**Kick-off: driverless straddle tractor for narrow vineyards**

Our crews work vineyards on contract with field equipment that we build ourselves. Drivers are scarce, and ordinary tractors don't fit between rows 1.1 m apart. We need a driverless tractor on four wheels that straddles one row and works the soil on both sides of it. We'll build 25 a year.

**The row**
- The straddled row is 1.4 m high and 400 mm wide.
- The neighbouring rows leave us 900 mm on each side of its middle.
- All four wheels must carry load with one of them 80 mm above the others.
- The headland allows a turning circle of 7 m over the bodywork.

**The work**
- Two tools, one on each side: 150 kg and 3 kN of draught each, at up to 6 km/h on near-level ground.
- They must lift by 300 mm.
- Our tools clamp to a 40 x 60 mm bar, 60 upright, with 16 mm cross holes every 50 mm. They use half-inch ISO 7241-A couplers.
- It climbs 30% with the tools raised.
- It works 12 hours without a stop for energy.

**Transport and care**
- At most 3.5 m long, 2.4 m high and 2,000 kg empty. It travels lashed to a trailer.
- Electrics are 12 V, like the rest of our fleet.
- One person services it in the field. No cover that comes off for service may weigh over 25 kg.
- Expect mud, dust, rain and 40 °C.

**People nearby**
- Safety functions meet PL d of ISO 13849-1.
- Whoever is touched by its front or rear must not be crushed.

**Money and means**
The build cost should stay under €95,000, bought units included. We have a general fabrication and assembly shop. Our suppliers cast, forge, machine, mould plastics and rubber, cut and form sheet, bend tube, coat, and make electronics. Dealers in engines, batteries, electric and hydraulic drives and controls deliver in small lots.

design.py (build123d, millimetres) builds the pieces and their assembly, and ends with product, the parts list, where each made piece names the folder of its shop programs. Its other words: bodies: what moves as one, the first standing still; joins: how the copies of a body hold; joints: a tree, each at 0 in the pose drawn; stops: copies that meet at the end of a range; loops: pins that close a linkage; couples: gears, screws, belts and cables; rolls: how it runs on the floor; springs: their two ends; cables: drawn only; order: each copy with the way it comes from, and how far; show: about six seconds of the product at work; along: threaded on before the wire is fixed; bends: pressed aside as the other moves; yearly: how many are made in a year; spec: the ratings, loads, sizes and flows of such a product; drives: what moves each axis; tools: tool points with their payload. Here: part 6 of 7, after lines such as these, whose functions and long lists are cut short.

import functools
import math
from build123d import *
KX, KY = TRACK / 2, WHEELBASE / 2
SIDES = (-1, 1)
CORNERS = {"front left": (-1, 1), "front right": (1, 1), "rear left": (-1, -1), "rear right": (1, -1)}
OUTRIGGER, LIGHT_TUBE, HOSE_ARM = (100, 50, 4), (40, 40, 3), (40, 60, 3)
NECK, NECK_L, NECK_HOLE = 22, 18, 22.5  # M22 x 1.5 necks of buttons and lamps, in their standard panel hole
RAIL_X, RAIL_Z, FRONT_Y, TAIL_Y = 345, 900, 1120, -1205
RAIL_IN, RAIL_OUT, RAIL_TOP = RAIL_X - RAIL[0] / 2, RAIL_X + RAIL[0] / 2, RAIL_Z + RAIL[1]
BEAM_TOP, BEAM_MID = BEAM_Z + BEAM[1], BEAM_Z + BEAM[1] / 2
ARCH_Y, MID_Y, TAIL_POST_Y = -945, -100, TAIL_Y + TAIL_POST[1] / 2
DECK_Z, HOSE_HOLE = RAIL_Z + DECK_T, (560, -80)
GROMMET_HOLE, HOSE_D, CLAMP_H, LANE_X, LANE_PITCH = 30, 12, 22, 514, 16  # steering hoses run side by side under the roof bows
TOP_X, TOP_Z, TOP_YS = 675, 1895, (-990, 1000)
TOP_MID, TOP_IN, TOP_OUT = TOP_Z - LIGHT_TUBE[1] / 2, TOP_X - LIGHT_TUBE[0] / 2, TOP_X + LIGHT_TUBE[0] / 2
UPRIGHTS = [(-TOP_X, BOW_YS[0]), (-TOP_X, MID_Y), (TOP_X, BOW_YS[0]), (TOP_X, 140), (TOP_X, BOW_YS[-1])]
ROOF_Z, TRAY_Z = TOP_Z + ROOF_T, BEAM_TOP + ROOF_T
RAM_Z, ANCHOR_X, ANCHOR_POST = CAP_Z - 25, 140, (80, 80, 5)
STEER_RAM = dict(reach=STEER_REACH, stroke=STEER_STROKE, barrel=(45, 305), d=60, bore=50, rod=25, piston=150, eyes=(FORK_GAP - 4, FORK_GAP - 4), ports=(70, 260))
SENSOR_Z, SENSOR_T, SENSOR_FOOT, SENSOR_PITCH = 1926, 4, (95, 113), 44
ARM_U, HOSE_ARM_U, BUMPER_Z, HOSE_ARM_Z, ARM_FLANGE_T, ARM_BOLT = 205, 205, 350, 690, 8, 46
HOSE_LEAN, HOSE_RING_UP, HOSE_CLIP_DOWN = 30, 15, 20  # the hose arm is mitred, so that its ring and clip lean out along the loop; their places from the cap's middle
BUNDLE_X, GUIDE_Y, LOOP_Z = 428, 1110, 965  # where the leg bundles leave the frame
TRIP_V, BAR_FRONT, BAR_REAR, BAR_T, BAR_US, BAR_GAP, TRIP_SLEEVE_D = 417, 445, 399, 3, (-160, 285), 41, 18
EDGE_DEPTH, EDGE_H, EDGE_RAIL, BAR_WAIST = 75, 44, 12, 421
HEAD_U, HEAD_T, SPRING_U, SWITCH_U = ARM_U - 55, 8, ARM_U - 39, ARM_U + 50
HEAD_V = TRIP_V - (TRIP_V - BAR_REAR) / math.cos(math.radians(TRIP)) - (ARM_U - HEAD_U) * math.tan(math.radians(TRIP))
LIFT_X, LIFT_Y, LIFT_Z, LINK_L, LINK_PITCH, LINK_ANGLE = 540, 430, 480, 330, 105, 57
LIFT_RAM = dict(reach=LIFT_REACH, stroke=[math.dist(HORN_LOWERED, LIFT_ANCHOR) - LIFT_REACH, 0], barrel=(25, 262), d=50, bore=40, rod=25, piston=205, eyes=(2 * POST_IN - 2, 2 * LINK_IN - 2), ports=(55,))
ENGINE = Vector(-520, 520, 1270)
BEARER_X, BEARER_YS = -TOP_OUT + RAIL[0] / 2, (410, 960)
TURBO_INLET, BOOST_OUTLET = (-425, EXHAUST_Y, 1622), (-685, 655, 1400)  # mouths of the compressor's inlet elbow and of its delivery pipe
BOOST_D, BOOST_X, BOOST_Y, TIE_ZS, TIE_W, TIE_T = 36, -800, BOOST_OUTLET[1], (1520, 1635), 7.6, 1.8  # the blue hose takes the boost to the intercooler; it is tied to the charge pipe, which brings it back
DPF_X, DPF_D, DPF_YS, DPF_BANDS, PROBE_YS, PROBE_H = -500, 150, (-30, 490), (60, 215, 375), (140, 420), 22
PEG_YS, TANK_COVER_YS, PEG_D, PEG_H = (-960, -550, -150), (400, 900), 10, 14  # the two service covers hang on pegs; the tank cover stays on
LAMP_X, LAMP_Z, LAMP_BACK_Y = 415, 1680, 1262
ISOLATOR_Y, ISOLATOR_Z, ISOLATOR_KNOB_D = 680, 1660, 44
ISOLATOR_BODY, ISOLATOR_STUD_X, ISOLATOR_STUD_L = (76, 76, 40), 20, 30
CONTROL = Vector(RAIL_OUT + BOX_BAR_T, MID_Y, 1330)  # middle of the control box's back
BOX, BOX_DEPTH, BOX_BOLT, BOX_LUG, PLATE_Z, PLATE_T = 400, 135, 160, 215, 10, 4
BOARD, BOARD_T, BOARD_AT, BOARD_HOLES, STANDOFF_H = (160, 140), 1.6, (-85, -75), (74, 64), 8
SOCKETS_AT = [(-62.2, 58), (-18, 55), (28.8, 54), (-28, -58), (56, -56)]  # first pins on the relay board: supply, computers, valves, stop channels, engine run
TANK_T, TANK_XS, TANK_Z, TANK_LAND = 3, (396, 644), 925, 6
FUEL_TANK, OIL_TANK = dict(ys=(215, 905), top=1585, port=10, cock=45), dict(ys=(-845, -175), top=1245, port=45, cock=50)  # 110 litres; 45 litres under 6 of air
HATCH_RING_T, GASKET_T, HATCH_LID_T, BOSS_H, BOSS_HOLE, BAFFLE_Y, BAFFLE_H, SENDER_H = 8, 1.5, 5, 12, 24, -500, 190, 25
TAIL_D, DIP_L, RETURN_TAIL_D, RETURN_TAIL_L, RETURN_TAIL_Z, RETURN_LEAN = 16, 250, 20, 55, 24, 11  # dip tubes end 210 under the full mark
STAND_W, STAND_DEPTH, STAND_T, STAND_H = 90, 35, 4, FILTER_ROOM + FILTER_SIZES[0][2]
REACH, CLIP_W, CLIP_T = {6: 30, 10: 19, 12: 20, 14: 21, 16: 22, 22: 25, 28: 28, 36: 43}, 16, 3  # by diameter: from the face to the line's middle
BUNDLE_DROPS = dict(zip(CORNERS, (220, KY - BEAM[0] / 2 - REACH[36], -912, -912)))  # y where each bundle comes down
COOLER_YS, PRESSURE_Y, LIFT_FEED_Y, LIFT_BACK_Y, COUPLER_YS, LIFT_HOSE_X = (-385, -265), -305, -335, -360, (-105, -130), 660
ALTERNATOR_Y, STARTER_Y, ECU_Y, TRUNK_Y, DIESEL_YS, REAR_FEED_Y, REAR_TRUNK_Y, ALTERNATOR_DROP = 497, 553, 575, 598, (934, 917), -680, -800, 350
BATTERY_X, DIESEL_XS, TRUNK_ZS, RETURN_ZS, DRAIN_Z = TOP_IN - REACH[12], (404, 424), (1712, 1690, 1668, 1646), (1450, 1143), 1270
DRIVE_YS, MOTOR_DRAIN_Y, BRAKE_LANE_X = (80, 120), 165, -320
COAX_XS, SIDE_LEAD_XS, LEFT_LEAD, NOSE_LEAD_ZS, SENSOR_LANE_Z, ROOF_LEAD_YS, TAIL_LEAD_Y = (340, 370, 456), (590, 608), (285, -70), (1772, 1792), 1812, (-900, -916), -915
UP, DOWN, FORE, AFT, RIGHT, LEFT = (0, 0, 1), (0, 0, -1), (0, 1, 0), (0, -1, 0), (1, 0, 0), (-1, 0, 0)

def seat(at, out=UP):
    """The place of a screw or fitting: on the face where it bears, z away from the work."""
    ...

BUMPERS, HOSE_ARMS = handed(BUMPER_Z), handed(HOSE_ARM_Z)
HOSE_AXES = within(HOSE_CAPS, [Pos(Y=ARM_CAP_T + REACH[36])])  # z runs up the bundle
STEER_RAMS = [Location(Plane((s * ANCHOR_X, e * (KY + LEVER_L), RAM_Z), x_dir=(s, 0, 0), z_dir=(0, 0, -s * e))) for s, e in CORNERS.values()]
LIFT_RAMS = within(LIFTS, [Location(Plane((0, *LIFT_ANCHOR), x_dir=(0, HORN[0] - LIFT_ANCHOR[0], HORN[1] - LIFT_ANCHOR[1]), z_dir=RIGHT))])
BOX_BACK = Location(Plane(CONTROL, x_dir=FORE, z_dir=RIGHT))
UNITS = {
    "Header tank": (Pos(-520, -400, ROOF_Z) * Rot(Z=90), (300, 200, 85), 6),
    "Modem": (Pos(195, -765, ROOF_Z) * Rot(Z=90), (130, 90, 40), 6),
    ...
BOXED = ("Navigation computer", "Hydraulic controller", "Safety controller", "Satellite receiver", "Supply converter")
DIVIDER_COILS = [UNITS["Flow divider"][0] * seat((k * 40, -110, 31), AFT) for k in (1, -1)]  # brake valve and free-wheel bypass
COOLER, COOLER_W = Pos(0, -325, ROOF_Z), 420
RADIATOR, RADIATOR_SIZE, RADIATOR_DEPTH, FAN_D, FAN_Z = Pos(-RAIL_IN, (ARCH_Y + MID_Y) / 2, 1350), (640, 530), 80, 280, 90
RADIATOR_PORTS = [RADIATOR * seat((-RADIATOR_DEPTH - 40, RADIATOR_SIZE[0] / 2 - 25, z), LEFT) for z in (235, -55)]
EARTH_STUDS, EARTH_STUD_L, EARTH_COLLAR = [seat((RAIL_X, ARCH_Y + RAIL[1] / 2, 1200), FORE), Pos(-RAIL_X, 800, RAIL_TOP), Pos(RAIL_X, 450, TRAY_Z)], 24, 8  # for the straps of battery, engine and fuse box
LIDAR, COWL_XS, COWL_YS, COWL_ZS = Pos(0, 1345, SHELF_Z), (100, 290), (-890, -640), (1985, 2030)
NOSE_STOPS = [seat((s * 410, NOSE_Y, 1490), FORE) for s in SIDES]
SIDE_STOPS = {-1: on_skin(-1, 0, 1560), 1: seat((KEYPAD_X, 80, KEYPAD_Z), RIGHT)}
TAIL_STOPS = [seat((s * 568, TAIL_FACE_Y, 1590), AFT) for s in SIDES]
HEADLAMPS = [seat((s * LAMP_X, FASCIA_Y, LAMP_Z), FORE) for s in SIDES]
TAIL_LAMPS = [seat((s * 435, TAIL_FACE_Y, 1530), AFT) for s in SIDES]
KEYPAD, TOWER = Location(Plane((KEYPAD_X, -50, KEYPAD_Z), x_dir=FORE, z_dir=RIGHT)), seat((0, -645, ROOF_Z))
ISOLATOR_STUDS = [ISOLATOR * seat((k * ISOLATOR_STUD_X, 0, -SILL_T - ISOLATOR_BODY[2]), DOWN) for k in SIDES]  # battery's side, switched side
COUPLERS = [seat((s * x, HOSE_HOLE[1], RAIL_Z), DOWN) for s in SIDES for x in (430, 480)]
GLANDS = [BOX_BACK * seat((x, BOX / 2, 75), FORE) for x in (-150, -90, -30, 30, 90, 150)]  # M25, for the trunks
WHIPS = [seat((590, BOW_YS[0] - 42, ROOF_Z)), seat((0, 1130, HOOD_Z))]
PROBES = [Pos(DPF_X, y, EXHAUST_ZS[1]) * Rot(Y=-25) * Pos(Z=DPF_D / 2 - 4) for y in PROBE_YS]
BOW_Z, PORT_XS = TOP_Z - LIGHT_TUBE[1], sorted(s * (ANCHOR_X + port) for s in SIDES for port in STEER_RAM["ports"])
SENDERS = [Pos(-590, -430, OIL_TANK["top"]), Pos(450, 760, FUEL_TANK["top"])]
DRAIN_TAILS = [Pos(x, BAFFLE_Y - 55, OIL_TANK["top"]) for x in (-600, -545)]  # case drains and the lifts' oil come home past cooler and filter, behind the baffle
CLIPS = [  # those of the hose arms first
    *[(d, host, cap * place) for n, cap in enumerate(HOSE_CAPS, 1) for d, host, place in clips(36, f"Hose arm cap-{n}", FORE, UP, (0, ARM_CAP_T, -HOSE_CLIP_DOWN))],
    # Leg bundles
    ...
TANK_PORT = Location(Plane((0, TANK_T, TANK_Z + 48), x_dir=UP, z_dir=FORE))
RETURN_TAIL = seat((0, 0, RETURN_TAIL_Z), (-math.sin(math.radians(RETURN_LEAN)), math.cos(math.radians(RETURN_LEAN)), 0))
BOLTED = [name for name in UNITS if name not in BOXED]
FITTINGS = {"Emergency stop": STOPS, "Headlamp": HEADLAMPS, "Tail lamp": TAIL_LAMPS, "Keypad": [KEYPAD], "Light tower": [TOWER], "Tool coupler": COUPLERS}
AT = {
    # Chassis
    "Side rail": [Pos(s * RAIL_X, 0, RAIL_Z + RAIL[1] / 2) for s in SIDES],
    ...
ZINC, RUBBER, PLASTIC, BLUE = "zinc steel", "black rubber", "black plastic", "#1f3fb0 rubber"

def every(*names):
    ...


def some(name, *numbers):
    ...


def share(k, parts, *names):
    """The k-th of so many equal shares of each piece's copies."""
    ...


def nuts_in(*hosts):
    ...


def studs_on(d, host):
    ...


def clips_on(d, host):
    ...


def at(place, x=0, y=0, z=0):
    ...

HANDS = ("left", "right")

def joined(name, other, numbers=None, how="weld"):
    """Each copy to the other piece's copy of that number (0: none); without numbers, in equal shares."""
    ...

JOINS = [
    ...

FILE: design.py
    *joined("Hose clip", "Elbow hose", (1, 1), "clamp"), *joined("Hose clip", "Sleeve hose", (0, 0, 1, 1), "clamp"),
    # Hoses are pushed over the beads and squeezed behind them by their clips
    *joined("Elbow hose", "Intake manifold", how="press"), *joined("Elbow hose", "Pipe bead", (1,), "press"), *joined("Sleeve hose", "Pipe bead", (2,), "press"), *joined("Sleeve hose", "Intercooler", how="press"),
]


# ---------------------------------------------------------------- order of assembly

def put(copies, way=UP, travel=150):
    return [{"put": list(copies), "from": list(way), "travel": travel}]


def place_of(copy):
    name, _, number = copy.rpartition("-")
    return AT[name][int(number) - 1]


def along(copies, travel=60, axis=UP):
    """Each copy comes along an axis of its own place, as a screw does."""
    ways = {}
    for copy in copies:
        way = Vector(at(place_of(copy), *axis)) - place_of(copy).position
        ways.setdefault(tuple(round(v, 6) + 0.0 for v in way), []).append(copy)
    return [step for way, same in ways.items() for step in put(same, way, travel)]


def outboard(copies, travel=300):
    """Left and right copies in turn, each from its own side."""
    return put(copies[::2], LEFT, travel) + put(copies[1::2], RIGHT, travel)


def group(name, *steps):
    return [{"group": name, "steps": [step for some_steps in steps for step in some_steps]}]


def fittings(name, *numbers):
    """Fittings on M22 necks, then their nuts."""
    before = sum(len(FITTINGS[other]) for other in list(FITTINGS)[:list(FITTINGS).index(name)])
    numbers = numbers or range(1, len(AT[name]) + 1)
    return along(some(name, *numbers)) + along(some("Panel nut", *[before + n for n in numbers]), 50)


def bolted(*names, travel=60):
    """Units on ears, then their bolts."""
    return [step for name in names for step in put(every(name), UP, 260) + along(share(BOLTED.index(name), len(BOLTED), "Unit bolt"), travel)]


def columns(half):
    """Columns and ram anchors of the front arch (0) or the rocker (1)."""
    lugs = share(half, 2, "Anchor lug")
    return (put(share(half, 2, "Column tube"), UP, 800) + along(share(half, 2, "Column collar"), 40, DOWN) + put(share(half, 2, "Anchor post")) + put(lugs[::2]) + put(lugs[1::2]))


def leg_steps(k):
    n, (s, e), cheeks, arms = k + 1, list(CORNERS.values())[k], share(k, 4, "Leg cheek"), share(k, 4, "Lever arm")
    one, ahead, out, sideways = lambda *names: [f"{name}-{n}" for name in names], (0, e, 0), (s, 0, 0), (0, -s, 0)
    return [
        *group(f"leg frame {n}", put(cheeks[:1]), put(one("Leg back"), sideways, 260), put(cheeks[1:], sideways), put(one("Leg pad"), DOWN), put(one("Leg soffit"), DOWN, 600), put(one("Motor plate"), out)),
        *group(f"kingpin {n}", put(one("Kingpin flange")), put(one("Kingpin")), along(one("Kingpin dowel"), 100), put(one("Thrust spacer"), UP, 1100), put(one("Column wiper"), UP, 1100)),
        *group(f"bumper arm {n}", put(one("Arm flange")), put(one("Bumper arm"), ahead), put(one("Bumper head"), ahead), put(one("Spring spigot", "Bumper switch"), ahead), along(share(k, 4, "Switch nut"), 90),
               put(one("Bumper sleeve")), put(one("Bumper spring"), ahead), group(f"bumper bar {n}", put(one("Bumper bar")), put(one("Safety edge"), ahead), along(share(k, 4, "Edge screw"))), put([f"@bumper bar {n}"], ahead),
               put(one("Bumper bolt")), put(one("Bumper nut"), DOWN)),
        *group(f"hose arm {n}", put(some("Arm flange", n + 4)), put(one("Hose arm"), ahead), put(one("Hose arm cap"), ahead), along(one("Weld stud")), along(one("Hose ring"), axis=FORE),
               along(one("Bundle grommet"))),
        *group(f"leg {n}", put([f"@leg frame {n}"]), put(one("Wheel motor", "Wheel shaft"), out, 300), along(share(k, 4, "Motor bolt"), 260), put(one("Motor guard"), (-s, 0, 0)), along(share(k, 4, "Guard screw"))),
        *put([f"@kingpin {n}"], DOWN, 1100), *put(one("Shim ring")), *put(share(k, 4, "Lever key"), UP, 80),
        *group(f"lever {n}", put(one("Lever hub")), put(arms[:1], ahead), put(arms[1:], ahead)), *put([f"@lever {n}"]), *put(one("End cap")), *put(one("Cap bolt")), *put(one("Sensor magnet")),
        *put(one("Steering barrel", "Steering rod"), ahead), *put([f"@leg {n}"], DOWN, 100), *[{"put": share(2 * k + j, 8, "Flange bolt"), "path": [[0, 0, 42], [0, s * side * 30, 0], [s * 400, 0, 0]]} for j, side in enumerate((1, -1))],
        *put([f"@bumper arm {n}", f"@hose arm {n}"], ahead), *along(share(k, 8, "Arm bolt") + share(k + 4, 8, "Arm bolt"), 30), *along(one("Line clip 36"), 14),
    ]


def lift_steps(k):
    n, out, cheeks = k + 1, (SIDES[k], 0, 0), share(k, 2, "Carrier cheek")
    links = [step for j, name in enumerate(("Lower link", "Upper link")) for step in group(
        f"{name.lower()} {n}", put(share(k, 2, name)[:1]), put(share(k + 2 * j, 4, "Link boss"), RIGHT), put(share(k, 2, name)[1:], RIGHT), along(share(k + 2 * j, 4, "Link bush"), 40, DOWN),
        along(some("Grease nipple", 10 + 2 * k + 4 * j, 11 + 2 * k + 4 * j), 25))]
    return [
        *put([f"Lift barrel-{n}", f"Lift rod-{n}"], AFT, 250),
        *links, *put([f"@upper link {n}"], DOWN, 500), *put([f"@lower link {n}"], DOWN, 500),
        *group(f"cross tube {n}", put([f"Cross tube-{n}"]), put(nuts_in(f"Cross tube-{n}"), UP, 25)),
        *group(f"carrier {n}", put([f"Tool sleeve-{n}"]), put([f"Tool bar-{n}"], AFT), put(cheeks[:1], LEFT), put(cheeks[1:], RIGHT), put([f"@cross tube {n}"], out, 500), along(share(k, 2, "Sleeve bolt"), 100)),
        {"put": [f"@carrier {n}"], "path": [[0, -80, -60], [0, 0, -300]]},
    ]


def clip_steps(d, host):
    """Clips that a bow or the engine's cradle covers are brought in from beside it."""
    if host.startswith("Roof bow"):
        return [{"put": clips_on(d, host), "path": [[0, 0, -14], [0, 60, 0]]}]
    if (d, host) == (16, "Equipment tray-1"):
        return [{"put": clips_on(d, host), "path": [[0, 0, 14], [0, -100, 0]]}]
    if (d, host) == (36, "Side rail-1"):
        return [{"put": clips_on(d, host), "path": [[-14, 0, 0], [0, 0, 400]]}]
    return along(clips_on(d, host), 14)


def tank_steps(kind, inside, welded_on, screwed_in):
    ends = every(f"{kind} tank end")
    return group(f"{kind.lower()} tank", put(every(f"{kind} tank floor")), inside, put(every(f"{kind} tank top")), put(ends[:1], AFT), put(ends[1:], FORE), along(every(f"{kind} cock") + welded_on, DIP_L + 30),
                 along(every(f"{kind} sender"), 660), *[along([copy]) for copy in screwed_in])


RIVETS = every("Cover rivet")
CHASSIS_CLIPS = list(dict.fromkeys((d, host) for d, host, _ in CLIPS if not host.startswith(("Hose arm", "Fuel tank"))))  # by size and member
ORDER = [
    *group("chassis", put(every("Side rail")), put(every("Outrigger"), DOWN), put(every("Post cheek"), DOWN), outboard(every("Sill")), put(every("Engine bearer")), put(some("Rail cap", 1, 2), FORE), put(some("Rail cap", 3, 4), AFT),
           put(every("Post", "Tail post")), put(["Axle beam-1", *every("Rear arch", "Tail beam")]), put(every("Roof rail")), put(every("Middle beam")), put(every("Column tie"), FORE),
           outboard(some("Yoke", 1, 4, 13, 14, 2, 5, 3, 6)), columns(0), put(every("Head shelf"), FORE), put(every("Hood bridge", "Hood stay", "Lamp back")), outboard(every("Bundle guide"), 40),
           outboard(every("Guide arm"), 40), along(every("Tie-down eye", "Nose stay", "Tail stay"), 60, FORE),
           put(every("Pivot lug")), outboard(every("Buffer bar"), 80), put(every("Box bar", "Radiator lug"), RIGHT),
           put(every("Equipment tray")), along(every("Earth stud")), outboard(every("Left deck", "Right deck"), 400), put(every("Cover bracket", "Upright", "Battery stop", "Roof prop")), put(every("Deck rib")), put(every("Filter stand")), put(every("Top rail")), put(every("Roof bow")), put(every("Roof plate", "Antenna plate")), put(every("Engine cradle"), LEFT),
           *[along(studs_on(*row), 20) for row in CHASSIS_CLIPS]),
    *put(["@chassis"]), *[step for host in ("Side rail", "Engine bearer", "Left deck", "Right deck", "Upright", "Top rail", "Roof plate", "Equipment tray") for step in along(nuts_in(host), 130)], *along(nuts_in("Roof bow"), 25),
    *along(some("Column bush", 1, 2, 3, 4), 70, DOWN), *along(every("Rocker buffer", "Earth nut", "Grommet") + share(1, 2, "Bundle grommet"), 25),
    *put(every("Hose clamp", "Lane clamp"), DOWN, 30), *along(every("Clamp screw"), 40),
    *[step for row in CHASSIS_CLIPS for step in clip_steps(*row)],
    *group("rocker", put(["Axle beam-2"]), outboard(some("Yoke", 8, 11, 9, 12)), put(every("Rocker leg"), DOWN), put(some("Yoke", 7, 10), DOWN), put(every("Rocker lug")), put(every("Rocker boss"), AFT, 200), columns(1),
           along(some("Column bush", *range(5, 11)), 70, DOWN)),
    *put(["@rocker"], UP, 1100), *put(some("Shim ring", 5, 6)), *put(every("Rocker pin"), AFT, 260), *along(["End cap-5"]), *along(["Cap bolt-5"]), *along(every("Grease nipple")[:9], 25),
    *outboard(every("Pad shim")), *outboard(every("Guide pad")), *along(every("Pad screw"), 80),
    *[step for k in range(4) for step in leg_steps(k)], *along(every("Ram pin")), *put(every("Pin shim")[:8], DOWN, 20), *put(every("Circlip")[:8], DOWN, 20),
    *put(every("Sensor bracket"), UP, 250), *along(every("Bracket screw")), *put(every("Angle sensor")), *along(every("Sensor screw")),
    *[step for k in range(2) for step in lift_steps(k)], *along(every("Post pin", "Horn pin"), 140), *along(every("Pin shim")[8:], 20, DOWN), *along(every("Circlip")[8:], 20, DOWN),
    *along(every("Tool coupler")), *[{"put": some("Panel nut", n, n + 1), "path": [[0, 0, 110], [0, 100, 0], [s * 400, 0, 0]]} for n, s in ((13, -1), (15, 1))], *along(every("Engine mount")),
    *[step for k, name in enumerate(("Oil filter", "Fuel filter")) for step in put(every(name), UP, 300) + along(share(k, 2, "Filter bolt"))],
    *group("pump plate", put(every("Pump plate")), put(every("Pump register"), FORE)),
    *group("power unit", put(every("Engine", "Engine fittings", "Intake manifold", "Starter", "Alternator", "Alternator rotor", "Crankshaft")), put(every("Pump coupling"), AFT), along(every("Coupling bolt")), put(["@pump plate"], AFT),
           put(every("Engine foot"), DOWN, 250), along(every("Engine bolt")), put(every("Alternator belt"), FORE, 40), put(every("Pulley guard"), FORE), along(every("Pulley screw")),
           put(every("Drive pump", "Pump shaft"), AFT), along(every("Pump bolt"), 260), put(every("Gear pump"), AFT), along(every("Gear pump bolt"))),
    *put(["@power unit"], LEFT, 600), *along(every("Mount bolt"), 30),
    *tank_steps("Oil", put(every("Oil baffle")), every("Oil filler", "Oil hose tail", "Return valve", "Hatch ring") + some("Tank boss", 1, 2, 3), ["Filler cap-1", "Drain plug-1", *every("Sight glass", "Hatch gasket", "Hatch lid", "Hatch screw")]),
    *tank_steps("Fuel", [], every("Filler neck") + some("Tank boss", 4, 5) + studs_on(10, "Fuel tank end-2"), ["Filler cap-2", "Drain plug-2", *clips_on(10, "Fuel tank end-2")]),
    *[{"put": [f"@{kind} tank"], "path": [[s * 50, 0, 0], [0, 0, 110], [s * 450, 0, 0]]} for kind, s in zip(("oil", "fuel"), SIDES)],
    *bolted("Valve bank", travel=300), *put(every("Battery"), UP, 260), *group("battery strap", put(every("Battery strap")), put(every("Strap pad"), DOWN, 220)), *put(["@battery strap", *every("Battery fuse")], UP, 260),
    *[{"put": some("Tank bolt", *range(n, n + 4)), "path": [[0, 0, 25], [s * 450, 0, 0]]} for n, s in ((1, -1), (5, 1))], *put(some("Tank bolt", 9, 10), UP, 300),
    *group("isolator", put(every("Isolator bracket")), put(every("Isolator"), LEFT), along(every("Switch screw"))), *put(["@isolator"], RIGHT), *along(some("Isolator screw", 1, 2)),
    *put(every("Radiator"), RIGHT, 250), *put(every("Particulate filter", "Oil cooler")), *along(every("Cooler bolt", "Radiator screw")),
    *bolted("Inertial unit", "Flow divider", "Intercooler", "Front node", "Engine relay box", "Sounder", "Rear node", "Header tank", "Modem"),
    {"put": every("Fuse box"), "path": [[0, 0, 50], [0, -30, 0], [0, 0, 200]]}, *along(share(BOLTED.index("Fuse box"), len(BOLTED), "Unit bolt")),
    *put(every("Air cleaner"), UP, 260), {"put": share(BOLTED.index("Air cleaner"), len(BOLTED), "Unit bolt"), "path": [[0, 0, 30], [0, -60, 0], [0, 0, 300]]},
    *group("exhaust", put(every("Exhaust bellows")), put(["Exhaust pipe-1"], DOWN), put(["Exhaust pipe-2"]), put(every("Exhaust clip"), RIGHT)), *put(["@exhaust"], LEFT, 250),
    *group("charge pipe", put(every("Charge pipe")), along(every("Pipe bead"), 60, DOWN)),
    *group("charge air", put(every("Elbow hose")), along(some("Hose clip", 1, 2)), put(["@charge pipe"]), put(every("Sleeve hose"), RIGHT), put(some("Hose clip", 3, 4), RIGHT)), *put(["@charge air"], LEFT, 450),
    {"put": every("Cable tie"), "in_place": "tied"},
    *put(every("Heat shield", "Pump guard", "Belt guard"), LEFT), *along(every("Shield screw")),
    *group("controls", put(every("Mounting plate")), along(every("Board standoff", *BOXED)), along(every("Module screw", "Relay board")), along(every("Board screw"))),
    *group("control box", put(every("Control box")), along(every("Trunk gland", "Aerial gland")), along(every("Trunk gland nut", "Aerial gland nut"), 50)),
    {"put": ["@control box"], "path": [[60, 0, 0], [0, -30, 0], [350, 0, 0]]}, *put(["@controls"], RIGHT, 350), *[step for k in range(4) for step in along(share(k, 4, "Box screw"))],
    *put(every("Control box lid"), RIGHT, 250), *along(every("Lid screw")),
    *group("keypad", put(every("Keypad panel")), fittings("Emergency stop", 4), fittings("Keypad")), *put(["@keypad"], RIGHT), {"put": some("Isolator screw", 3, 4), "path": [[0, -30, 0], [0, 0, 120], [300, 0, 0]]},
    *[step for k, (s, e) in enumerate(CORNERS.values()) for step in put(share(k, 4, "Tyre", "Rim"), (s, 0, 0), 300)], *along(every("Wheel nut")),
    *fittings("Light tower"), *put(every("Satellite antenna", "Rear whip", "Radio cowl", "Lidar")), *along(every("Lidar screw")),
    *[{"put": [copy], "path": [[0, 0, -70], [s * 400, 0, 0]]} for copy, s in (("Antenna bolt-1", -1), ("Antenna bolt-2", 1), ("Whip nut-1", 1))],
    *put(every("Intake liner"), RIGHT, 250), *put(every("Side liner"), LEFT, 250), *put(every("Tunnel ceiling"), DOWN),
    *group("left nose", put(every("Left nose cover")), fittings("Emergency stop", 1)), *group("right nose", put(every("Right nose cover")), fittings("Emergency stop", 2)), *put(["@left nose", "@right nose"], FORE, 400),
    *group("left tail", put(every("Left tail cover")), fittings("Tail lamp", 1), fittings("Emergency stop", 5)), *group("right tail", put(every("Right tail cover")), fittings("Tail lamp", 2), fittings("Emergency stop", 6)), *put(["@left tail", "@right tail"], AFT, 200),
    *along(every("Liner screw")),
    *group("fascia", put(every("Fascia")), fittings("Headlamp")), *put(["@fascia"], FORE, 200), *put(every("Lidar chin"), FORE),
    *group("hood", put(every("Hood")), put(every("Front whip")), along(["Whip nut-2"])), *put(["@hood"], UP, 200), *along(every("Head screw")),
    *group("left cover", put(every("Left cover")), put(every("Left grille"), (1, 0, -1), 200), put(every("Left chevron"), LEFT), along(RIVETS[:12], 20), fittings("Emergency stop", 3)),
    *group("right cover", put(every("Right cover")), put(every("Right grille"), (-1, 0, -1), 200), put(every("Right chevron"), RIGHT), along(RIVETS[12:], 20)),
    *along(every("Cover peg")), *put(every("Tank cover"), RIGHT, 300), *[{"put": [f"@{hand} cover"], "path": [[s * 1.7, 0, PEG_H + 1], [s * 300, 0, 0]]} for hand, s in zip(HANDS, SIDES)],
    *along(every("Cover screw", "Cover knob")),
]


# ---------------------------------------------------------------- hoses and cables

def cable(d, *way, finish=RUBBER):
    """Runs through corners (x, y, z) or (x, y, z, radius). After a body's name, the next corner is the slack and the rest lies on that body."""
    corners, bodies, body = [], [], "frame"
    for item in way:
        if isinstance(item, str):
            body = item
        else:
            corners.append(tuple(item))
            bodies.append(body)
    points = [Vector(c[:3]) for c in corners]
    ways = [(b - a).normalized() for a, b in zip(points, points[1:])]
    through = [(bodies[0], points[0], ways[0])]
    for k, (before, after) in enumerate(zip(ways, ways[1:]), 1):
        setback = (*corners[k], BEND * d)[3] * math.tan(math.radians(before.get_angle(after)) / 2)
        through += [(bodies[k - 1], points[k] - before * setback, before), (bodies[k], points[k] + after * setback, after)]
    through.append((bodies[-1], points[-1], ways[-1]))
    return {"d": d, "finish": finish, "through": [[body, [round(v, 2) for v in point], [round(v, 4) for v in heading]] for body, point, heading in through]}


def into(place, depth, lead=35):
    """The last two corners of a lead that enters a fitting from behind."""
    return at(place, z=-depth - lead), at(place, z=-depth)


def rising(x, y, start, end):
    return (x, y, start), (x, y, end)


def in_box(*corners):
    return [at(BOX_BACK, *c) for c in corners]


def terminal(name, x, y):
    """A plug on top of a unit in the control box."""
    place, (_, _, height), _ = UNITS[name]
    return at(BOX_BACK.inverse() * place, x, y, height)


def run_across(d, y, start, end, face=TRAY_Z):
    """Two corners of a line that crosses the machine in its clips."""
    return (start, y, face + REACH[d]), (end, y, face + REACH[d])


def from_gland(n, d, lane, way):
    """A trunk leaves the control box for its lane on the right roof rail."""
    y, z = GLAND_YS[n - 1], TRUNK_ZS[lane]
    return *rising(GLAND_X, y, GLAND_Z, z), (RAIL_OUT + REACH[d], y + way * 100, z)


BEND = 3.6  # bend radius in diameters
BUNDLE_D, BUNDLE_Z, PORT_Z = 36, BOW_Z - REACH[36], 445
# A leg's loop rises a little from its guide and sweeps round into the leaning ring and clip of the hose arm. It is drawn as arcs
LOOP_KNEE, LOOP_RISE, LOOP_BEND = GUIDE_Y + 45, 580, 165  # y of its first corner; its second, up the ring's axis; their radius
STEER_Z, BOW_LEAD_Z, LEAD_Z, UNDER_Z, OUTLET_Z = BOW_Z - CLAMP_H / 2, BOW_Z - REACH[6], NOSE_LEAD_ZS[1], 1782, 1762  # lanes over the tunnel; leads dip under the bundles
DROP_LANE_X, COOLANT_X, TRUNK_X = -397, -340, RAIL_OUT + REACH[14]  # lanes beside the tunnel, away from turbo and manifold
BANK_Z, GLAND_X, GLAND_Z, FRONT_NODE_Z, REAR_NODE_Z = DECK_Z + 130, CONTROL.X + 75, CONTROL.Z + BOX / 2 - 10, TRAY_Z + 35, ROOF_Z + 35
GLAND_YS, STOP_TAIL, RED = [g.position.Y for g in GLANDS], NECK_L + 25, "red rubber"
SENSOR_LEAD_Z, COCK_Z, LIFT_HOSE_Z, NOSE_LEAD_Y = SENSOR_Z + SENSOR_T + 11, TANK_PORT.position.Z, RAIL_Z - OUTRIGGER[1] - REACH[16], KY + ANCHOR_POST[1] / 2 + REACH[6]
FUEL_COCKS, OIL_COCK = [at(cock, z=FUEL_TANK["cock"]) for cock in AT["Fuel cock"]], at(AT["Oil cock"][0], z=OIL_TANK["cock"])
RETURN_X_LANE, RETURN_PORT, RAIL_LANE_Z, DIESEL_Y = -TOP_OUT - REACH[28], at(AT["Return valve"][0] * RETURN_TAIL, z=RETURN_TAIL_L), RAIL_TOP + REACH[10], FUEL_TANK["ys"][1] + TANK_T + REACH[10]
BATTERY_STUD, SWITCHED_STUD = (at(stud, z=ISOLATOR_STUD_L) for stud in ISOLATOR_STUDS)
FUSE_XS, FUSE_YS = (110, 280), (485, 565)  # the fuse box's walls
J1, J2, J3, J4, J5 = ((BOARD_AT[0] + x, BOARD_AT[1] + y, PLATE_Z + PLATE_T + STANDOFF_H + BOARD_T) for x, y in SOCKETS_AT)
COMPUTER, HYDRAULIC, SAFETY, RECEIVER, CONVERTER = BOXED
BOX_LEADS = [  # gland, height in the box, terminal
    (1, 128, terminal(SAFETY, -15, 20)),  # rear node: CAN and stop channels
    (2, 112, terminal(HYDRAULIC, -20, -5)),  # valve bank
    (3, 102, terminal(COMPUTER, 20, 0)),  # modem
    (3, 94, terminal(SAFETY, -35, 25)),  # both channels of the radio's stop
    (4, 88, terminal(HYDRAULIC, 0, 10)),  # pump, brake valve, free-wheel bypass, inertial unit, one track of each speed sensor and the engine's CAN
    (4, 104, terminal(SAFETY, 5, 20)),  # safety edges, bumper switches and the inertial unit's safe outputs
    (4, 96, terminal(SAFETY, 18, 25)),  # the second track of the four speed sensors
    (4, 80, J5),  # the engine's run relay
    (5, 102, terminal(SAFETY, 33, 25)),  # front node: CAN and stop channels
    (5, 128, terminal(SAFETY, 43, 15)),  # the lidar's safe outputs for its slow and stop fields
    (5, 121, terminal(COMPUTER, 45, 25)),  # the lidar's Ethernet
    (6, 120, J1),  # supply
]
BOX_LINKS = [  # terminal, height in the box, terminal
    (J2, 88, terminal(CONVERTER, -15, 0)), (terminal(CONVERTER, 15, 0), 102, terminal(COMPUTER, 25, 38)), (J3, 88, terminal(HYDRAULIC, -40, -30)), (J4, 85, terminal(SAFETY, -35, -20)),
    (terminal(COMPUTER, 55, -15), 104, terminal(HYDRAULIC, -45, -15)),  # CAN, and the computer rail for its logic
    (terminal(COMPUTER, 55, -45), 112, terminal(SAFETY, -40, 5)),  # CAN, with the computer's heartbeat
    (terminal(HYDRAULIC, 25, -30), 85, terminal(SAFETY, 25, 0)),  # CAN
    (terminal(COMPUTER, 25, -45), 104, terminal(RECEIVER, -25, 0)),
]

# Supply: a 12 V, 80 Ah battery behind a 300 A fuse on its post. It feeds one stud of the isolator; the other stud feeds the bar of the fuse box, both by 35 mm2.
# The engine's 110 A alternator charges by 25 mm2 through the box's separate 125 A way onto the battery's stud, so that opening the isolator kills every rail
# and the engine. The frame is the return: battery, engine and the fuse box's negative bar each have a strap to an earth stud, the last of 25 mm2.
# The twin feeds return to that bar. Trunks and leads are sheathed multicore cables, each with its return and drawn as one
# From the fuse box:
#   Starter, 200 A, off the bar, 35 mm2.
#   Engine relay box, 12 V 90 A at most, fuse 100 A, 16 mm2: run relay (engine's controller and fuel pump, 15 A), glow relay (40 A) and start relay
#   (starter's solenoid, 35 A). The engine's controller works the last two on a command from the keypad or the radio, by CAN.
#   Control box, 12 V 21 A, fuse 30 A, twin 4 mm2, by gland 6 to J1; the relay board divides it:
#     Computer rail, 5 A, F1, J2: a converter that holds 12 V while the starter turns; behind it the navigation computer, and through that the satellite receiver, the modem (gland 3), the inertial unit (gland 4) and the hydraulic controller's logic.
#     Stop rail, 0.8 A, F2, J4: the safety controller. Its channel A holds the odd force-guided relays, channel B the even ones;
#     it reads their break contacts back, and allows no restart while one has stuck.
#     Five valve rails go to J3, each through a 4 A fuse and two 8 A contacts in series. None carries more than two coils of 1.5 A at a time:
#       front steering (F3, K1, K2) and rear steering (F4, K3, K4), four coils each, and lifts (F5, K5, K6), four coils, by gland 2;
#       couplers, two coils by gland 2, with the flow divider's lock by gland 4 (F6, K7, K8);
#       travel (F7, K9, K10): the pump's two coils and the brake valve, by gland 4. Behind K10, F8 and J5 feed the coil of the engine's run relay, 0.15 A (gland 4).
#     The 18 valve coils take 18 of the hydraulic controller's 24 outputs.
#   Rear node, 12 V 45 A, fuse 60 A, twin 10 mm2: fans of 25 and 17 A, tail lamps, light tower, oil sender; CAN and stop channels by gland 1.
#   Front node, 12 V 12 A, fuse 20 A, twin 2.5 mm2: intercooler fan, headlamps, lidar, keypad, fuel sender, and the sounder, which warns for 3 s before the engine
#   starts, the machine moves off or a lift moves at rest; CAN, Ethernet, the lidar's safe outputs and stop channels by gland 5.
# One CAN bus joins the navigation computer, both controllers, the nodes, the inertial unit and the engine.
# Wheel motors: drive pump, flow divider, leg bundle. The divider's bypass stands open, so that the four motors run in parallel and each wheel takes its own speed in a turn;
# its coil shuts it only while the wheels stand straight and one slips. A bundle holds two working lines, drain, brake line, and the leads of speed sensor, safety edge and bumper switch
# Steering rams: four sections of the valve bank, two hoses each; their angle sensors go to the nodes.
# Lift rams: two sections with their own line to the tank; each hose shares a sleeve with its position sensor's lead. The seventh section feeds the couplers.
# The safety controller drops K1 to K10, so that the pump centres, the valves shut, the spring brakes go on and the engine stops, on any of these:
#   one of six stop buttons (through the nodes), four safety edges or four bumper switches (gland 4); the radio's stop, or the loss of its link (gland 3);
#   the lidar's stop field; the inertial unit's set lean (gland 4); a wheel faster than the speed that is allowed; 100 ms without the computer's heartbeat.
# It allows 6 km/h only forward, over ground that the lidar has just seen clear. It allows 1 km/h, which the edges stop, in reverse, in a turn, for the first 2.5 m after
# every halt, and from when anything enters the lidar's slow field, 3.5 to 8 m ahead, until the machine has passed that place.
CABLES = []

for k, (corner, (s, e)) in enumerate(CORNERS.items()):
    leg, x, port = f"{corner} leg", s * (KX - HOSE_ARM_U), 130 + e * 90
    overhead = [(s * BUNDLE_X, y, BUNDLE_Z) for y in dict.fromkeys((port, BUNDLE_DROPS[corner]))]
    on_leg = lambda *corners: [at(BUMPERS[k], u, v, 0)[:2] + [z] for u, v, z in corners]
    to_port = (PORT_Z - HOSE_AXES[k].position.Z) / math.cos(math.radians(HOSE_LEAN))
    CABLES += [
        cable(BUNDLE_D, (s * 65, port, BUNDLE_Z), *overhead, (s * BUNDLE_X, BUNDLE_DROPS[corner], LOOP_Z), (s * BUNDLE_X, e * LOOP_KNEE, LOOP_Z, LOOP_BEND), leg,
              (*at(HOSE_AXES[k], z=LOOP_RISE), LOOP_BEND), at(HOSE_AXES[k], z=to_port), (x, e * (KY + 28), PORT_Z)),
        cable(5, leg, *on_leg((SWITCH_U, HEAD_V - 35, BUMPER_Z), (SWITCH_U, HEAD_V - 70, BUMPER_Z), (ARM_U + 25, HEAD_V - 130, BUMPER_Z + 10), (ARM_U + 25, 200, BUMPER_Z + 10), (228, 160, 432), (228, 28, 436))),
        cable(5, f"{corner} bumper", *on_leg(*[(ARM_U, BAR_FRONT + EDGE_RAIL / 2, BUMPER_Z + z) for z in (EDGE_H / 2, 70)]), leg,
              *on_leg((ARM_U, HEAD_V - 10, BUMPER_Z + 70), (ARM_U, HEAD_V - 80, BUMPER_Z + 24), (ARM_U + 10, 260, BUMPER_Z + 24), (228, 200, 452), (228, 28, 452))),
    ]
    for port in STEER_RAM["ports"]:
        x, y, z = at(STEER_RAMS[k], port, STEER_RAM["d"] / 2 + 14)
        m = PORT_XS.index(round(x))
        riser = LANE_X + LANE_PITCH * (m - 1.5)
        row, cross, end = (-435 + 18 * m, 865 + 15 * m, 1015) if e > 0 else (-453 - 18 * m, -725 - 15 * m, -950)
        lane = [(riser, cross, STEER_Z), (x, cross, STEER_Z), (x, end, STEER_Z)]
        CABLES += [cable(HOSE_D, *rising(riser, row, BANK_Z, STEER_Z), *lane, f"{corner} barrel", (x, e * 1060, STEER_Z - 22), (x, e * 1120, z), (x, y, z))]

for k, (hand, s) in enumerate(zip(HANDS, SIDES)):
    port = [at(LIFT_RAMS[k], LIFT_RAM["ports"][0], LIFT_RAM["d"] / 2 + out) for out in (70, 14)]
    feed = [(545, LIFT_FEED_Y, BANK_Z), *run_across(16, LIFT_FEED_Y, 545, -HOSE_HOLE[0], BEAM_TOP), (-HOSE_HOLE[0], LIFT_FEED_Y, 1440), (-HOSE_HOLE[0], HOSE_HOLE[1], 1440)] if s < 0 else [(HOSE_HOLE[0], -260, 980), (*HOSE_HOLE, 980)]
    CABLES += [cable(16, *feed, (s * HOSE_HOLE[0], HOSE_HOLE[1], LIFT_HOSE_Z), *[(s * LIFT_HOSE_X, y, LIFT_HOSE_Z) for y in (60, 690)], (s * LIFT_X, 690, 800), f"{hand} lift barrel", (s * LIFT_X, 600, 800), *port)]

for j, (coupler, lane) in enumerate(zip(COUPLERS[2:], COUPLER_YS)):
    x, y, z = at(coupler, z=-NECK_L - 12)
    up, down, row = -RAIL_OUT - REACH[16], 622 - 22 * j, -470 + 30 * j
    CABLES += [
        cable(16, *rising(x, y, z, 1000), (490 + 25 * j, -200, 1000), (490 + 25 * j, -260, 1000)),
        cable(16, *rising(-x, y, z, 1150), (up, lane, 1250), *run_across(16, lane, up, down), *rising(down, row, TRAY_Z + REACH[16], 1250), *rising(570, row, 1120, BANK_Z)),
    ]

CABLES += [
    # Drive loop, led aft from the turbo before it rises; and the working circuit: tank, gear pump, valve bank, cooler, filter, non-return valve, tank
    *[cable(28, *rising(x, 323, 1370, 1425), (x, y, 1595), *run_across(28, y, x, -65)) for x, y in zip((ENGINE.X - 35, ENGINE.X + 35), DRIVE_YS)],
    cable(55, OIL_COCK, (ENGINE.X, 205, COCK_Z, 170), (ENGINE.X, 205, 1185)),
    cable(22, *rising(ENGINE.X, 205, 1335, 1500), (ENGINE.X, -20, 1500), (-470, PRESSURE_Y, 1500), *run_across(22, PRESSURE_Y, -470, 570, BEAM_TOP), (570, PRESSURE_Y, BANK_Z)),
    cable(22, (570, COOLER_YS[0], BANK_Z), *run_across(22, COOLER_YS[0], 570, 240, ROOF_Z)),
    cable(22, *run_across(22, COOLER_YS[1], 240, 470, ROOF_Z), *run_across(22, COOLER_YS[1], 470, REACH[22] - TOP_IN, BEAM_TOP), *[(REACH[22] - TOP_IN, y, RETURN_ZS[0]) for y in (COOLER_YS[1], 140)], (REACH[22] - TOP_IN, 140, DECK_Z + STAND_H)),
    cable(28, (-680, 80, RETURN_ZS[1]), (-680, 35, RETURN_ZS[1]), *[(RETURN_X_LANE, y, RETURN_ZS[1]) for y in (-50, -200)], *[(RETURN_X_LANE, y, DECK_Z + REACH[28]) for y in (-470, RETURN_PORT[1])], RETURN_PORT),
    # The charge pump's suction, and charge oil to the brake valve
    cable(28, (ENGINE.X + 20, -40, COCK_Z), (-465, 60, COCK_Z), (-465, 200, COCK_Z), *rising(ENGINE.X, 345, COCK_Z, 1100)),
    cable(10, (-458, 320, 1300), (DROP_LANE_X - 5, 320, 1300), *run_across(10, 320, DROP_LANE_X - 5, BRAKE_LANE_X), *run_across(10, 190, BRAKE_LANE_X, -65)),
    # Straight to the tank's dip tubes, past cooler and filter: the wheel motors' drains by way of the pump's case, and the oil that the lifts give back
    cable(12, *run_across(12, MOTOR_DRAIN_Y, -65, DROP_LANE_X), (DROP_LANE_X, MOTOR_DRAIN_Y, 1240), (DROP_LANE_X, 310, 1240), (-458, 310, 1240)),
    cable(16, (-582, 310, DRAIN_Z), (-670, 310, DRAIN_Z), (-670, 235, DRAIN_Z), *[(-TOP_OUT - REACH[16], y, DRAIN_Z) for y in (120, -200)], (-690, -380, 1380), at(DRAIN_TAILS[0], z=135), at(DRAIN_TAILS[0], z=30)),
    cable(16, (520, LIFT_BACK_Y, BANK_Z), *run_across(16, LIFT_BACK_Y, 520, DRAIN_TAILS[1].position.X, BEAM_TOP), (DRAIN_TAILS[1].position.X, LIFT_BACK_Y, 1500), at(DRAIN_TAILS[1], z=175), at(DRAIN_TAILS[1], z=30)),
    # Coolant; air from the cleaner into the compressor's axis, and from its delivery pipe to the intercooler
    *[cable(32, at(port), (*at(port, z=100), 100), (*at(port * Pos(Z=100))[:1], -70, at(port)[2], 100), (COOLANT_X, 90, z), *end) for port, z, end in zip(
        RADIATOR_PORTS, (1585, 1470), ([(COOLANT_X, 640, 1585), (-408, 770, 1585)], [(COOLANT_X, 470, 1470), (-430, 610, 1485)]))],
    cable(12, *rising(-520, -400, ROOF_Z, 1600), (-RAIL_IN - RADIATOR_DEPTH, -400, 1600)),
    cable(50, (-195, 400, 1844), (*TURBO_INLET[:2], 1844, 155), TURBO_INLET),
    cable(BOOST_D, BOOST_OUTLET, (BOOST_X, BOOST_Y, BOOST_OUTLET[2], 112), (BOOST_X, BOOST_Y, 1775), (-370, BOOST_Y, 1775), finish=BLUE),
    # Diesel: tank to filter, filter to engine, engine to tank
    cable(10, FUEL_COCKS[0], (520, 120, COCK_Z), *rising(445, 88, 1000, 1093), (545, 88, 1093)),

    cable(10, (545, 52, 1093), (RAIL_X, 52, 1093), *[(RAIL_X, y, RAIL_LANE_Z) for y in (150, DIESEL_Y)], *rising(DIESEL_XS[0], DIESEL_Y, 1100, 1600), *run_across(10, DIESEL_YS[0], DIESEL_XS[0], -425), (-425, DIESEL_YS[0], 1635)),
    cable(10, FUEL_COCKS[1], (520, 992, COCK_Z), (520, 992, 1080), *rising(DIESEL_XS[1], DIESEL_Y, 1220, 1600), *run_across(10, DIESEL_YS[1], DIESEL_XS[1], -425), (-425, DIESEL_YS[1], 1635)),
    # Battery to isolator; isolator to the fuse box's bar and to its alternator way; starter, alternator and earth straps
    cable(12, *rising(575, -620, DECK_Z + 224, 1250), *rising(BATTERY_X, -670, 1400, BOW_Z - REACH[12]), *rising(BATTERY_X, BATTERY_STUD[1], BOW_Z - REACH[12], ISOLATOR_Z + 8), finish=RED),
    cable(12, SWITCHED_STUD, (545, *SWITCHED_STUD[1:]), (480, STARTER_Y, OUTLET_Z), (FUSE_XS[1], STARTER_Y, OUTLET_Z), finish=RED),
    cable(10, BATTERY_STUD, (565, *BATTERY_STUD[1:]), (520, ALTERNATOR_Y, OUTLET_Z), (FUSE_XS[1], ALTERNATOR_Y, OUTLET_Z), finish=RED),
    cable(12, *run_across(12, STARTER_Y, FUSE_XS[0], -RAIL_OUT - REACH[12]), (-RAIL_OUT - REACH[12], STARTER_Y, 1525), *rising(-370, 665, 1525, 1385), finish=RED),
    cable(10, (-675, 850, 1385), (-675, 812, 1385), *[(x, y, RAIL_LANE_Z) for x, y in ((BEARER_X, 812), (BEARER_X, 700), (-RAIL_X, 700), (-RAIL_X, 590), (-RAIL_OUT - REACH[10], 520), (-RAIL_OUT - REACH[10], ALTERNATOR_DROP))],
          *run_across(10, ALTERNATOR_DROP, -RAIL_OUT - REACH[10], -325), *run_across(10, ALTERNATOR_Y, -325, FUSE_XS[0])),
    cable(12, *rising(575, -840, DECK_Z + 208, 1200), *into(EARTH_STUDS[0] * Rot(X=180), EARTH_STUD_L, 55)),
    cable(12, (-405, 800, 1150), *into(EARTH_STUDS[1] * Rot(X=180), EARTH_STUD_L, 126)),
    cable(10, *[(x, sum(FUSE_YS) / 2, 1775) for x in (FUSE_XS[1], 320)], *into(EARTH_STUDS[2] * Rot(X=180), EARTH_STUD_L, 65)),
    # From the fuse box: front node, rear node, engine relay box
    cable(8, (262, FUSE_YS[1], 1775), (285, 745, 1757), (250, 745, 1757)),
    cable(12, *[(262, y, OUTLET_Z) for y in (FUSE_YS[0], 425)], (TRUNK_X - 1, 405, OUTLET_Z), *[(TRUNK_X - 1, y, TRUNK_ZS[1]) for y in (365, -600)],
          *run_across(12, REAR_FEED_Y, TRUNK_X - 1, -378, BEAM_TOP), (-378, REAR_FEED_Y, 1985), *rising(-240, -790, 1985, REAR_NODE_Z)),
    cable(9, (200, FUSE_YS[1], 1775), (200, 630, 1775), finish=RED),
    # From the engine relay box: the engine's controller, with fuel pump and glow plugs; and the starter's solenoid
    cable(10, (160, 630, 1778), (160, ECU_Y, 1778), *run_across(10, ECU_Y, 60, -RAIL_OUT - REACH[10]), (-RAIL_OUT - REACH[10], ECU_Y, 1550), *rising(-395, 730, 1555, 1515)),
    cable(6, (-385, 690, 1420), (-385, 640, 1420), (-380, 640, 1383)),
    # Trunks from the control box: rear node, valve bank, roof, engine, front node, supply
    cable(14, *from_gland(1, 14, 2, -1), (TRUNK_X, -700, TRUNK_ZS[2]), (TRUNK_X, REAR_TRUNK_Y, BEAM_TOP + REACH[14]), (-378, REAR_TRUNK_Y, BEAM_TOP + REACH[14], 44), (-378, REAR_TRUNK_Y, 1925), (-270, REAR_TRUNK_Y, 1925)),
    cable(14, *rising(GLAND_X, GLAND_YS[1], GLAND_Z, 1620), *rising(508, -343, 1620, BANK_Z)),
    cable(14, *from_gland(3, 14, 3, -1), (TRUNK_X, -470, TRUNK_ZS[3]), *rising(475, -660, TRUNK_ZS[3], 1922), (195, -610, 1922), (195, -700, 1922)),
    cable(14, *from_gland(4, 14, 2, 1), (TRUNK_X, 515, TRUNK_ZS[2]), *run_across(14, TRUNK_Y, TRUNK_X, -TRUNK_X), (-TRUNK_X, TRUNK_Y, 1635), *[(-375, y, 1545) for y in (TRUNK_Y, 760)], (-385, 830, 1515)),
    cable(14, *from_gland(5, 14, 3, 1), (TRUNK_X, 720, TRUNK_ZS[3]), *run_across(14, 800, TRUNK_X, 250)),
    cable(14, *from_gland(6, 14, 0, 1), (TRUNK_X, 260, TRUNK_ZS[0]), (TRUNK_X, 330, OUTLET_Z), *[(243, y, OUTLET_Z) for y in (370, FUSE_YS[0])], finish=RED),
    # From the engine's trunk: brake valve, with speed sensors, safety edges and bumper switches; free-wheel bypass; inertial unit; the run relay's coil; the pump's solenoids
    cable(10, (TRUNK_X, 160, TRUNK_ZS[2]), (450, 160, TRUNK_ZS[2]), at(DIVIDER_COILS[0], z=340), at(DIVIDER_COILS[0])),
    cable(6, *[at(coil, z=70) for coil in DIVIDER_COILS], at(DIVIDER_COILS[1])),
    cable(6, at(DIVIDER_COILS[0], z=160), (270, 30, 1765)),
    cable(6, *[(235, y, TRAY_Z + REACH[14]) for y in (TRUNK_Y, 630)]),
    cable(6, (-400, 690, 1440), (-400, 600, 1435), (-372, 500, 1420), (-372, 403, 1415), (-410, 403, 1415)),
    # The particulate filter's probes, to the engine's controller
    *[cable(7, at(probe, z=PROBE_H), at(probe, z=PROBE_H + 40), (DPF_X + 60, y, 2100), (x, y, 1990), (x, y, 1905), *rising(x, 505, 1905, 1845), *rising(x, TRUNK_Y, 1800, TRAY_Z + REACH[14]))
      for probe, y, x in zip(PROBES, PROBE_YS, (-342, -354))],
    # Inside the control box
    *[cable(6, *in_box((x, BOX / 2 - 10, 75), (x, 170, 75), (x, 130, z), (*target[:2], z), target)) for gland, z, target in BOX_LEADS for x in [GLAND_YS[gland - 1] - CONTROL.Y]],
    *[cable(6, *in_box(a, (*a[:2], z), (*b[:2], z), b)) for a, z, b in BOX_LINKS],
    # From the front node: stop buttons and lamps of the nose, lidar, intercooler fan, sounder, angle sensors, fuel sender, right stop button, keypad
    *[cable(6, *rising(x, 860, FRONT_NODE_Z, LEAD_Z), (x, NOSE_LEAD_Y, NOSE_LEAD_ZS[0]), *rising(s * 395, NOSE_LEAD_Y, NOSE_LEAD_ZS[0], at(stop)[2]), *into(stop, STOP_TAIL, 90)) for x, s, stop in zip((197, 237), SIDES, NOSE_STOPS)],
    *[cable(6, *rising(x, 860, FRONT_NODE_Z, LEAD_Z), (x, NOSE_LEAD_Y, LEAD_Z), *rising(at(lamp)[0], NOSE_LEAD_Y, LEAD_Z, LAMP_Z), at(lamp, z=-NECK_L)) for x, lamp in zip((205, 229), HEADLAMPS)],
    cable(6, *rising(213, 860, FRONT_NODE_Z, LEAD_Z), (213, 1200, LEAD_Z), (0, 1200, LEAD_Z), (0, 1240, 1745), at(LIDAR, y=-46, z=25)),
    cable(6, (190, 800, 1755), (70, 800, 1755)),
    cable(6, (190, 850, 1755), (155, 850, 1755)),
    *[cable(6, *rising(220 + s * 22, 830, FRONT_NODE_Z, SENSOR_LANE_Z), *[(x, KY - ANCHOR_POST[1] / 2 - REACH[6], SENSOR_LANE_Z) for x in (220 + s * 22, s * 440)], *rising(s * 440, KY, SENSOR_LANE_Z + 20, SENSOR_LEAD_Z),
            (s * (KX - 16), KY, SENSOR_LEAD_Z)) for s in SIDES],
    cable(6, (250, 760, 1745), at(SENDERS[1], z=1745 - FUEL_TANK["top"]), at(SENDERS[1], z=BOSS_H + SENDER_H)),
    *[cable(6, (250, y, OUTLET_Z), (x, y, OUTLET_Z), (x, 640, BOW_LEAD_Z), (x, 230, BOW_LEAD_Z), *rising(TOP_IN - REACH[6], UPRIGHTS[3][1] + k * 7, 1740, low), *into(place, depth, 60))
      for x, k, y, low, place, depth in zip(SIDE_LEAD_XS, SIDES, (830, 845), (1400, 1310), (SIDE_STOPS[1], KEYPAD), (STOP_TAIL, NECK_L))],
    # A loop lets the left cover come away far enough to pull its plug
    cable(6, *rising(200, 740, FRONT_NODE_Z, BOW_LEAD_Z), *[(LEFT_LEAD[0], y, BOW_LEAD_Z) for y in (650, 500)], *[(300, y, UNDER_Z) for y in (380, 20)], *run_across(6, LEFT_LEAD[1], 300, -450),
          *rising(-TOP_X, MID_Y + LIGHT_TUBE[1] / 2 + REACH[6], TRAY_Z + REACH[6], 1370), (-690, 0, 1370), *into(SIDE_STOPS[-1], STOP_TAIL, 70)),
    # From the rear node
    *[cable(6, (x, -830, 1915), (x, -960, 1915), *way, (s * 270, -1175, LEAD_Z), *rising(s * 430, -1175, LEAD_Z, 1530), *into(lamp, NECK_L)) for x, s, lamp, way in (
        (-255, -1, TAIL_LAMPS[0], [(-255, -960, LEAD_Z)]), (-243, 1, TAIL_LAMPS[1], [(-243, -960, LEAD_Z), *run_across(6, TAIL_LEAD_Y, -150, 270, BEAM_TOP), (270, -990, LEAD_Z)]))],
    *[cable(6, *way, (s * 265, -975, 1915), (s * 330, -1000, LEAD_Z + 12), (s * 330, -1150, LEAD_Z + 12), (s * 470, -1150, LEAD_Z + 12), (s * 470, -1170, 1600), *into(stop, STOP_TAIL)) for s, stop, way in zip(
        SIDES, TAIL_STOPS, ([(-265, -830, 1915)], [(-225, -830, 1915), (-225, ROOF_LEAD_YS[1], 1915), *run_across(6, ROOF_LEAD_YS[1], -120, 265, ROOF_Z)]))],
    *[cable(6, *rising(-200 + s * 60, -800, REAR_NODE_Z, 1965), (-200 + s * 60, -935, 1965), (s * 430, -935, 1930), "rocker", (s * 430, -KY, 1910), (s * 470, -KY, SENSOR_LEAD_Z), (s * (KX - 16), -KY, SENSOR_LEAD_Z)) for s in SIDES],
    cable(6, (-270, -785, 1912), (-350, -785, 1912), (-350, -760, 1825), (0, -645, 1825), at(TOWER, z=-NECK_L)),
    cable(8, (-170, -770, 1920), (-170, -600, 1920), (-120, -560, 2030), at(COOLER, -35, -35, 150)),
    *[cable(8, (-270, -782 + 5 * k, 1925), *rising(-485, -700 + 10 * k, 1925, 1640), *into(RADIATOR * seat((-RADIATOR_DEPTH, k * (FAN_D / 2 + 8), FAN_Z), RIGHT), 70, 45)) for k in SIDES],
    cable(6, (-270, -815, 1912), *rising(-470, -815, 1912, 1700), at(SENDERS[0], z=250), at(SENDERS[0], z=BOSS_H + SENDER_H)),
    # Coaxial leads: both satellite antennas to the receiver in the box, both whips to the modem
    *[cable(6, *way, *in_box((x, UNDER_Z - CONTROL.Z, 112), (x, -95, 112), (end, -110, 95), (end, -110, 44))) for x, end, way in (
        (120, 105, [(-556, -880, 1912), *run_across(6, ROOF_LEAD_YS[0], -500, 350, ROOF_Z), *[(COAX_XS[1], y, BOW_LEAD_Z) for y in (-860, -70)], (COAX_XS[1], -20, UNDER_Z)]),
        (165, 135, [(476, 933, 1920), (450, 840, 1920), *[(COAX_XS[2], y, BOW_LEAD_Z) for y in (790, 300)]]))],
    cable(6, at(WHIPS[1], z=-16), (0, 1130, BOW_LEAD_Z), (310, 1130, BOW_LEAD_Z), (310, 900, BOW_LEAD_Z), *[(COAX_XS[0], y, z) for y, z in (
        (820, BOW_LEAD_Z), (500, BOW_LEAD_Z), (380, UNDER_Z), (-10, UNDER_Z), (-70, BOW_LEAD_Z), (-560, BOW_LEAD_Z), (-560, 1965))], (240, -600, 1965), *rising(225, -720, 1965, ROOF_Z + 40)),
    cable(6, (220, -830, 1915), (220, -915, 1915), (540, -915, 1915), (540, -1000, 1900), (590, -1000, 1835, 18), (*at(WHIPS[0])[:2], 1835, 18), at(WHIPS[0], z=-16)),
]

STEERING = [f"{corner} steering" for corner in CORNERS]
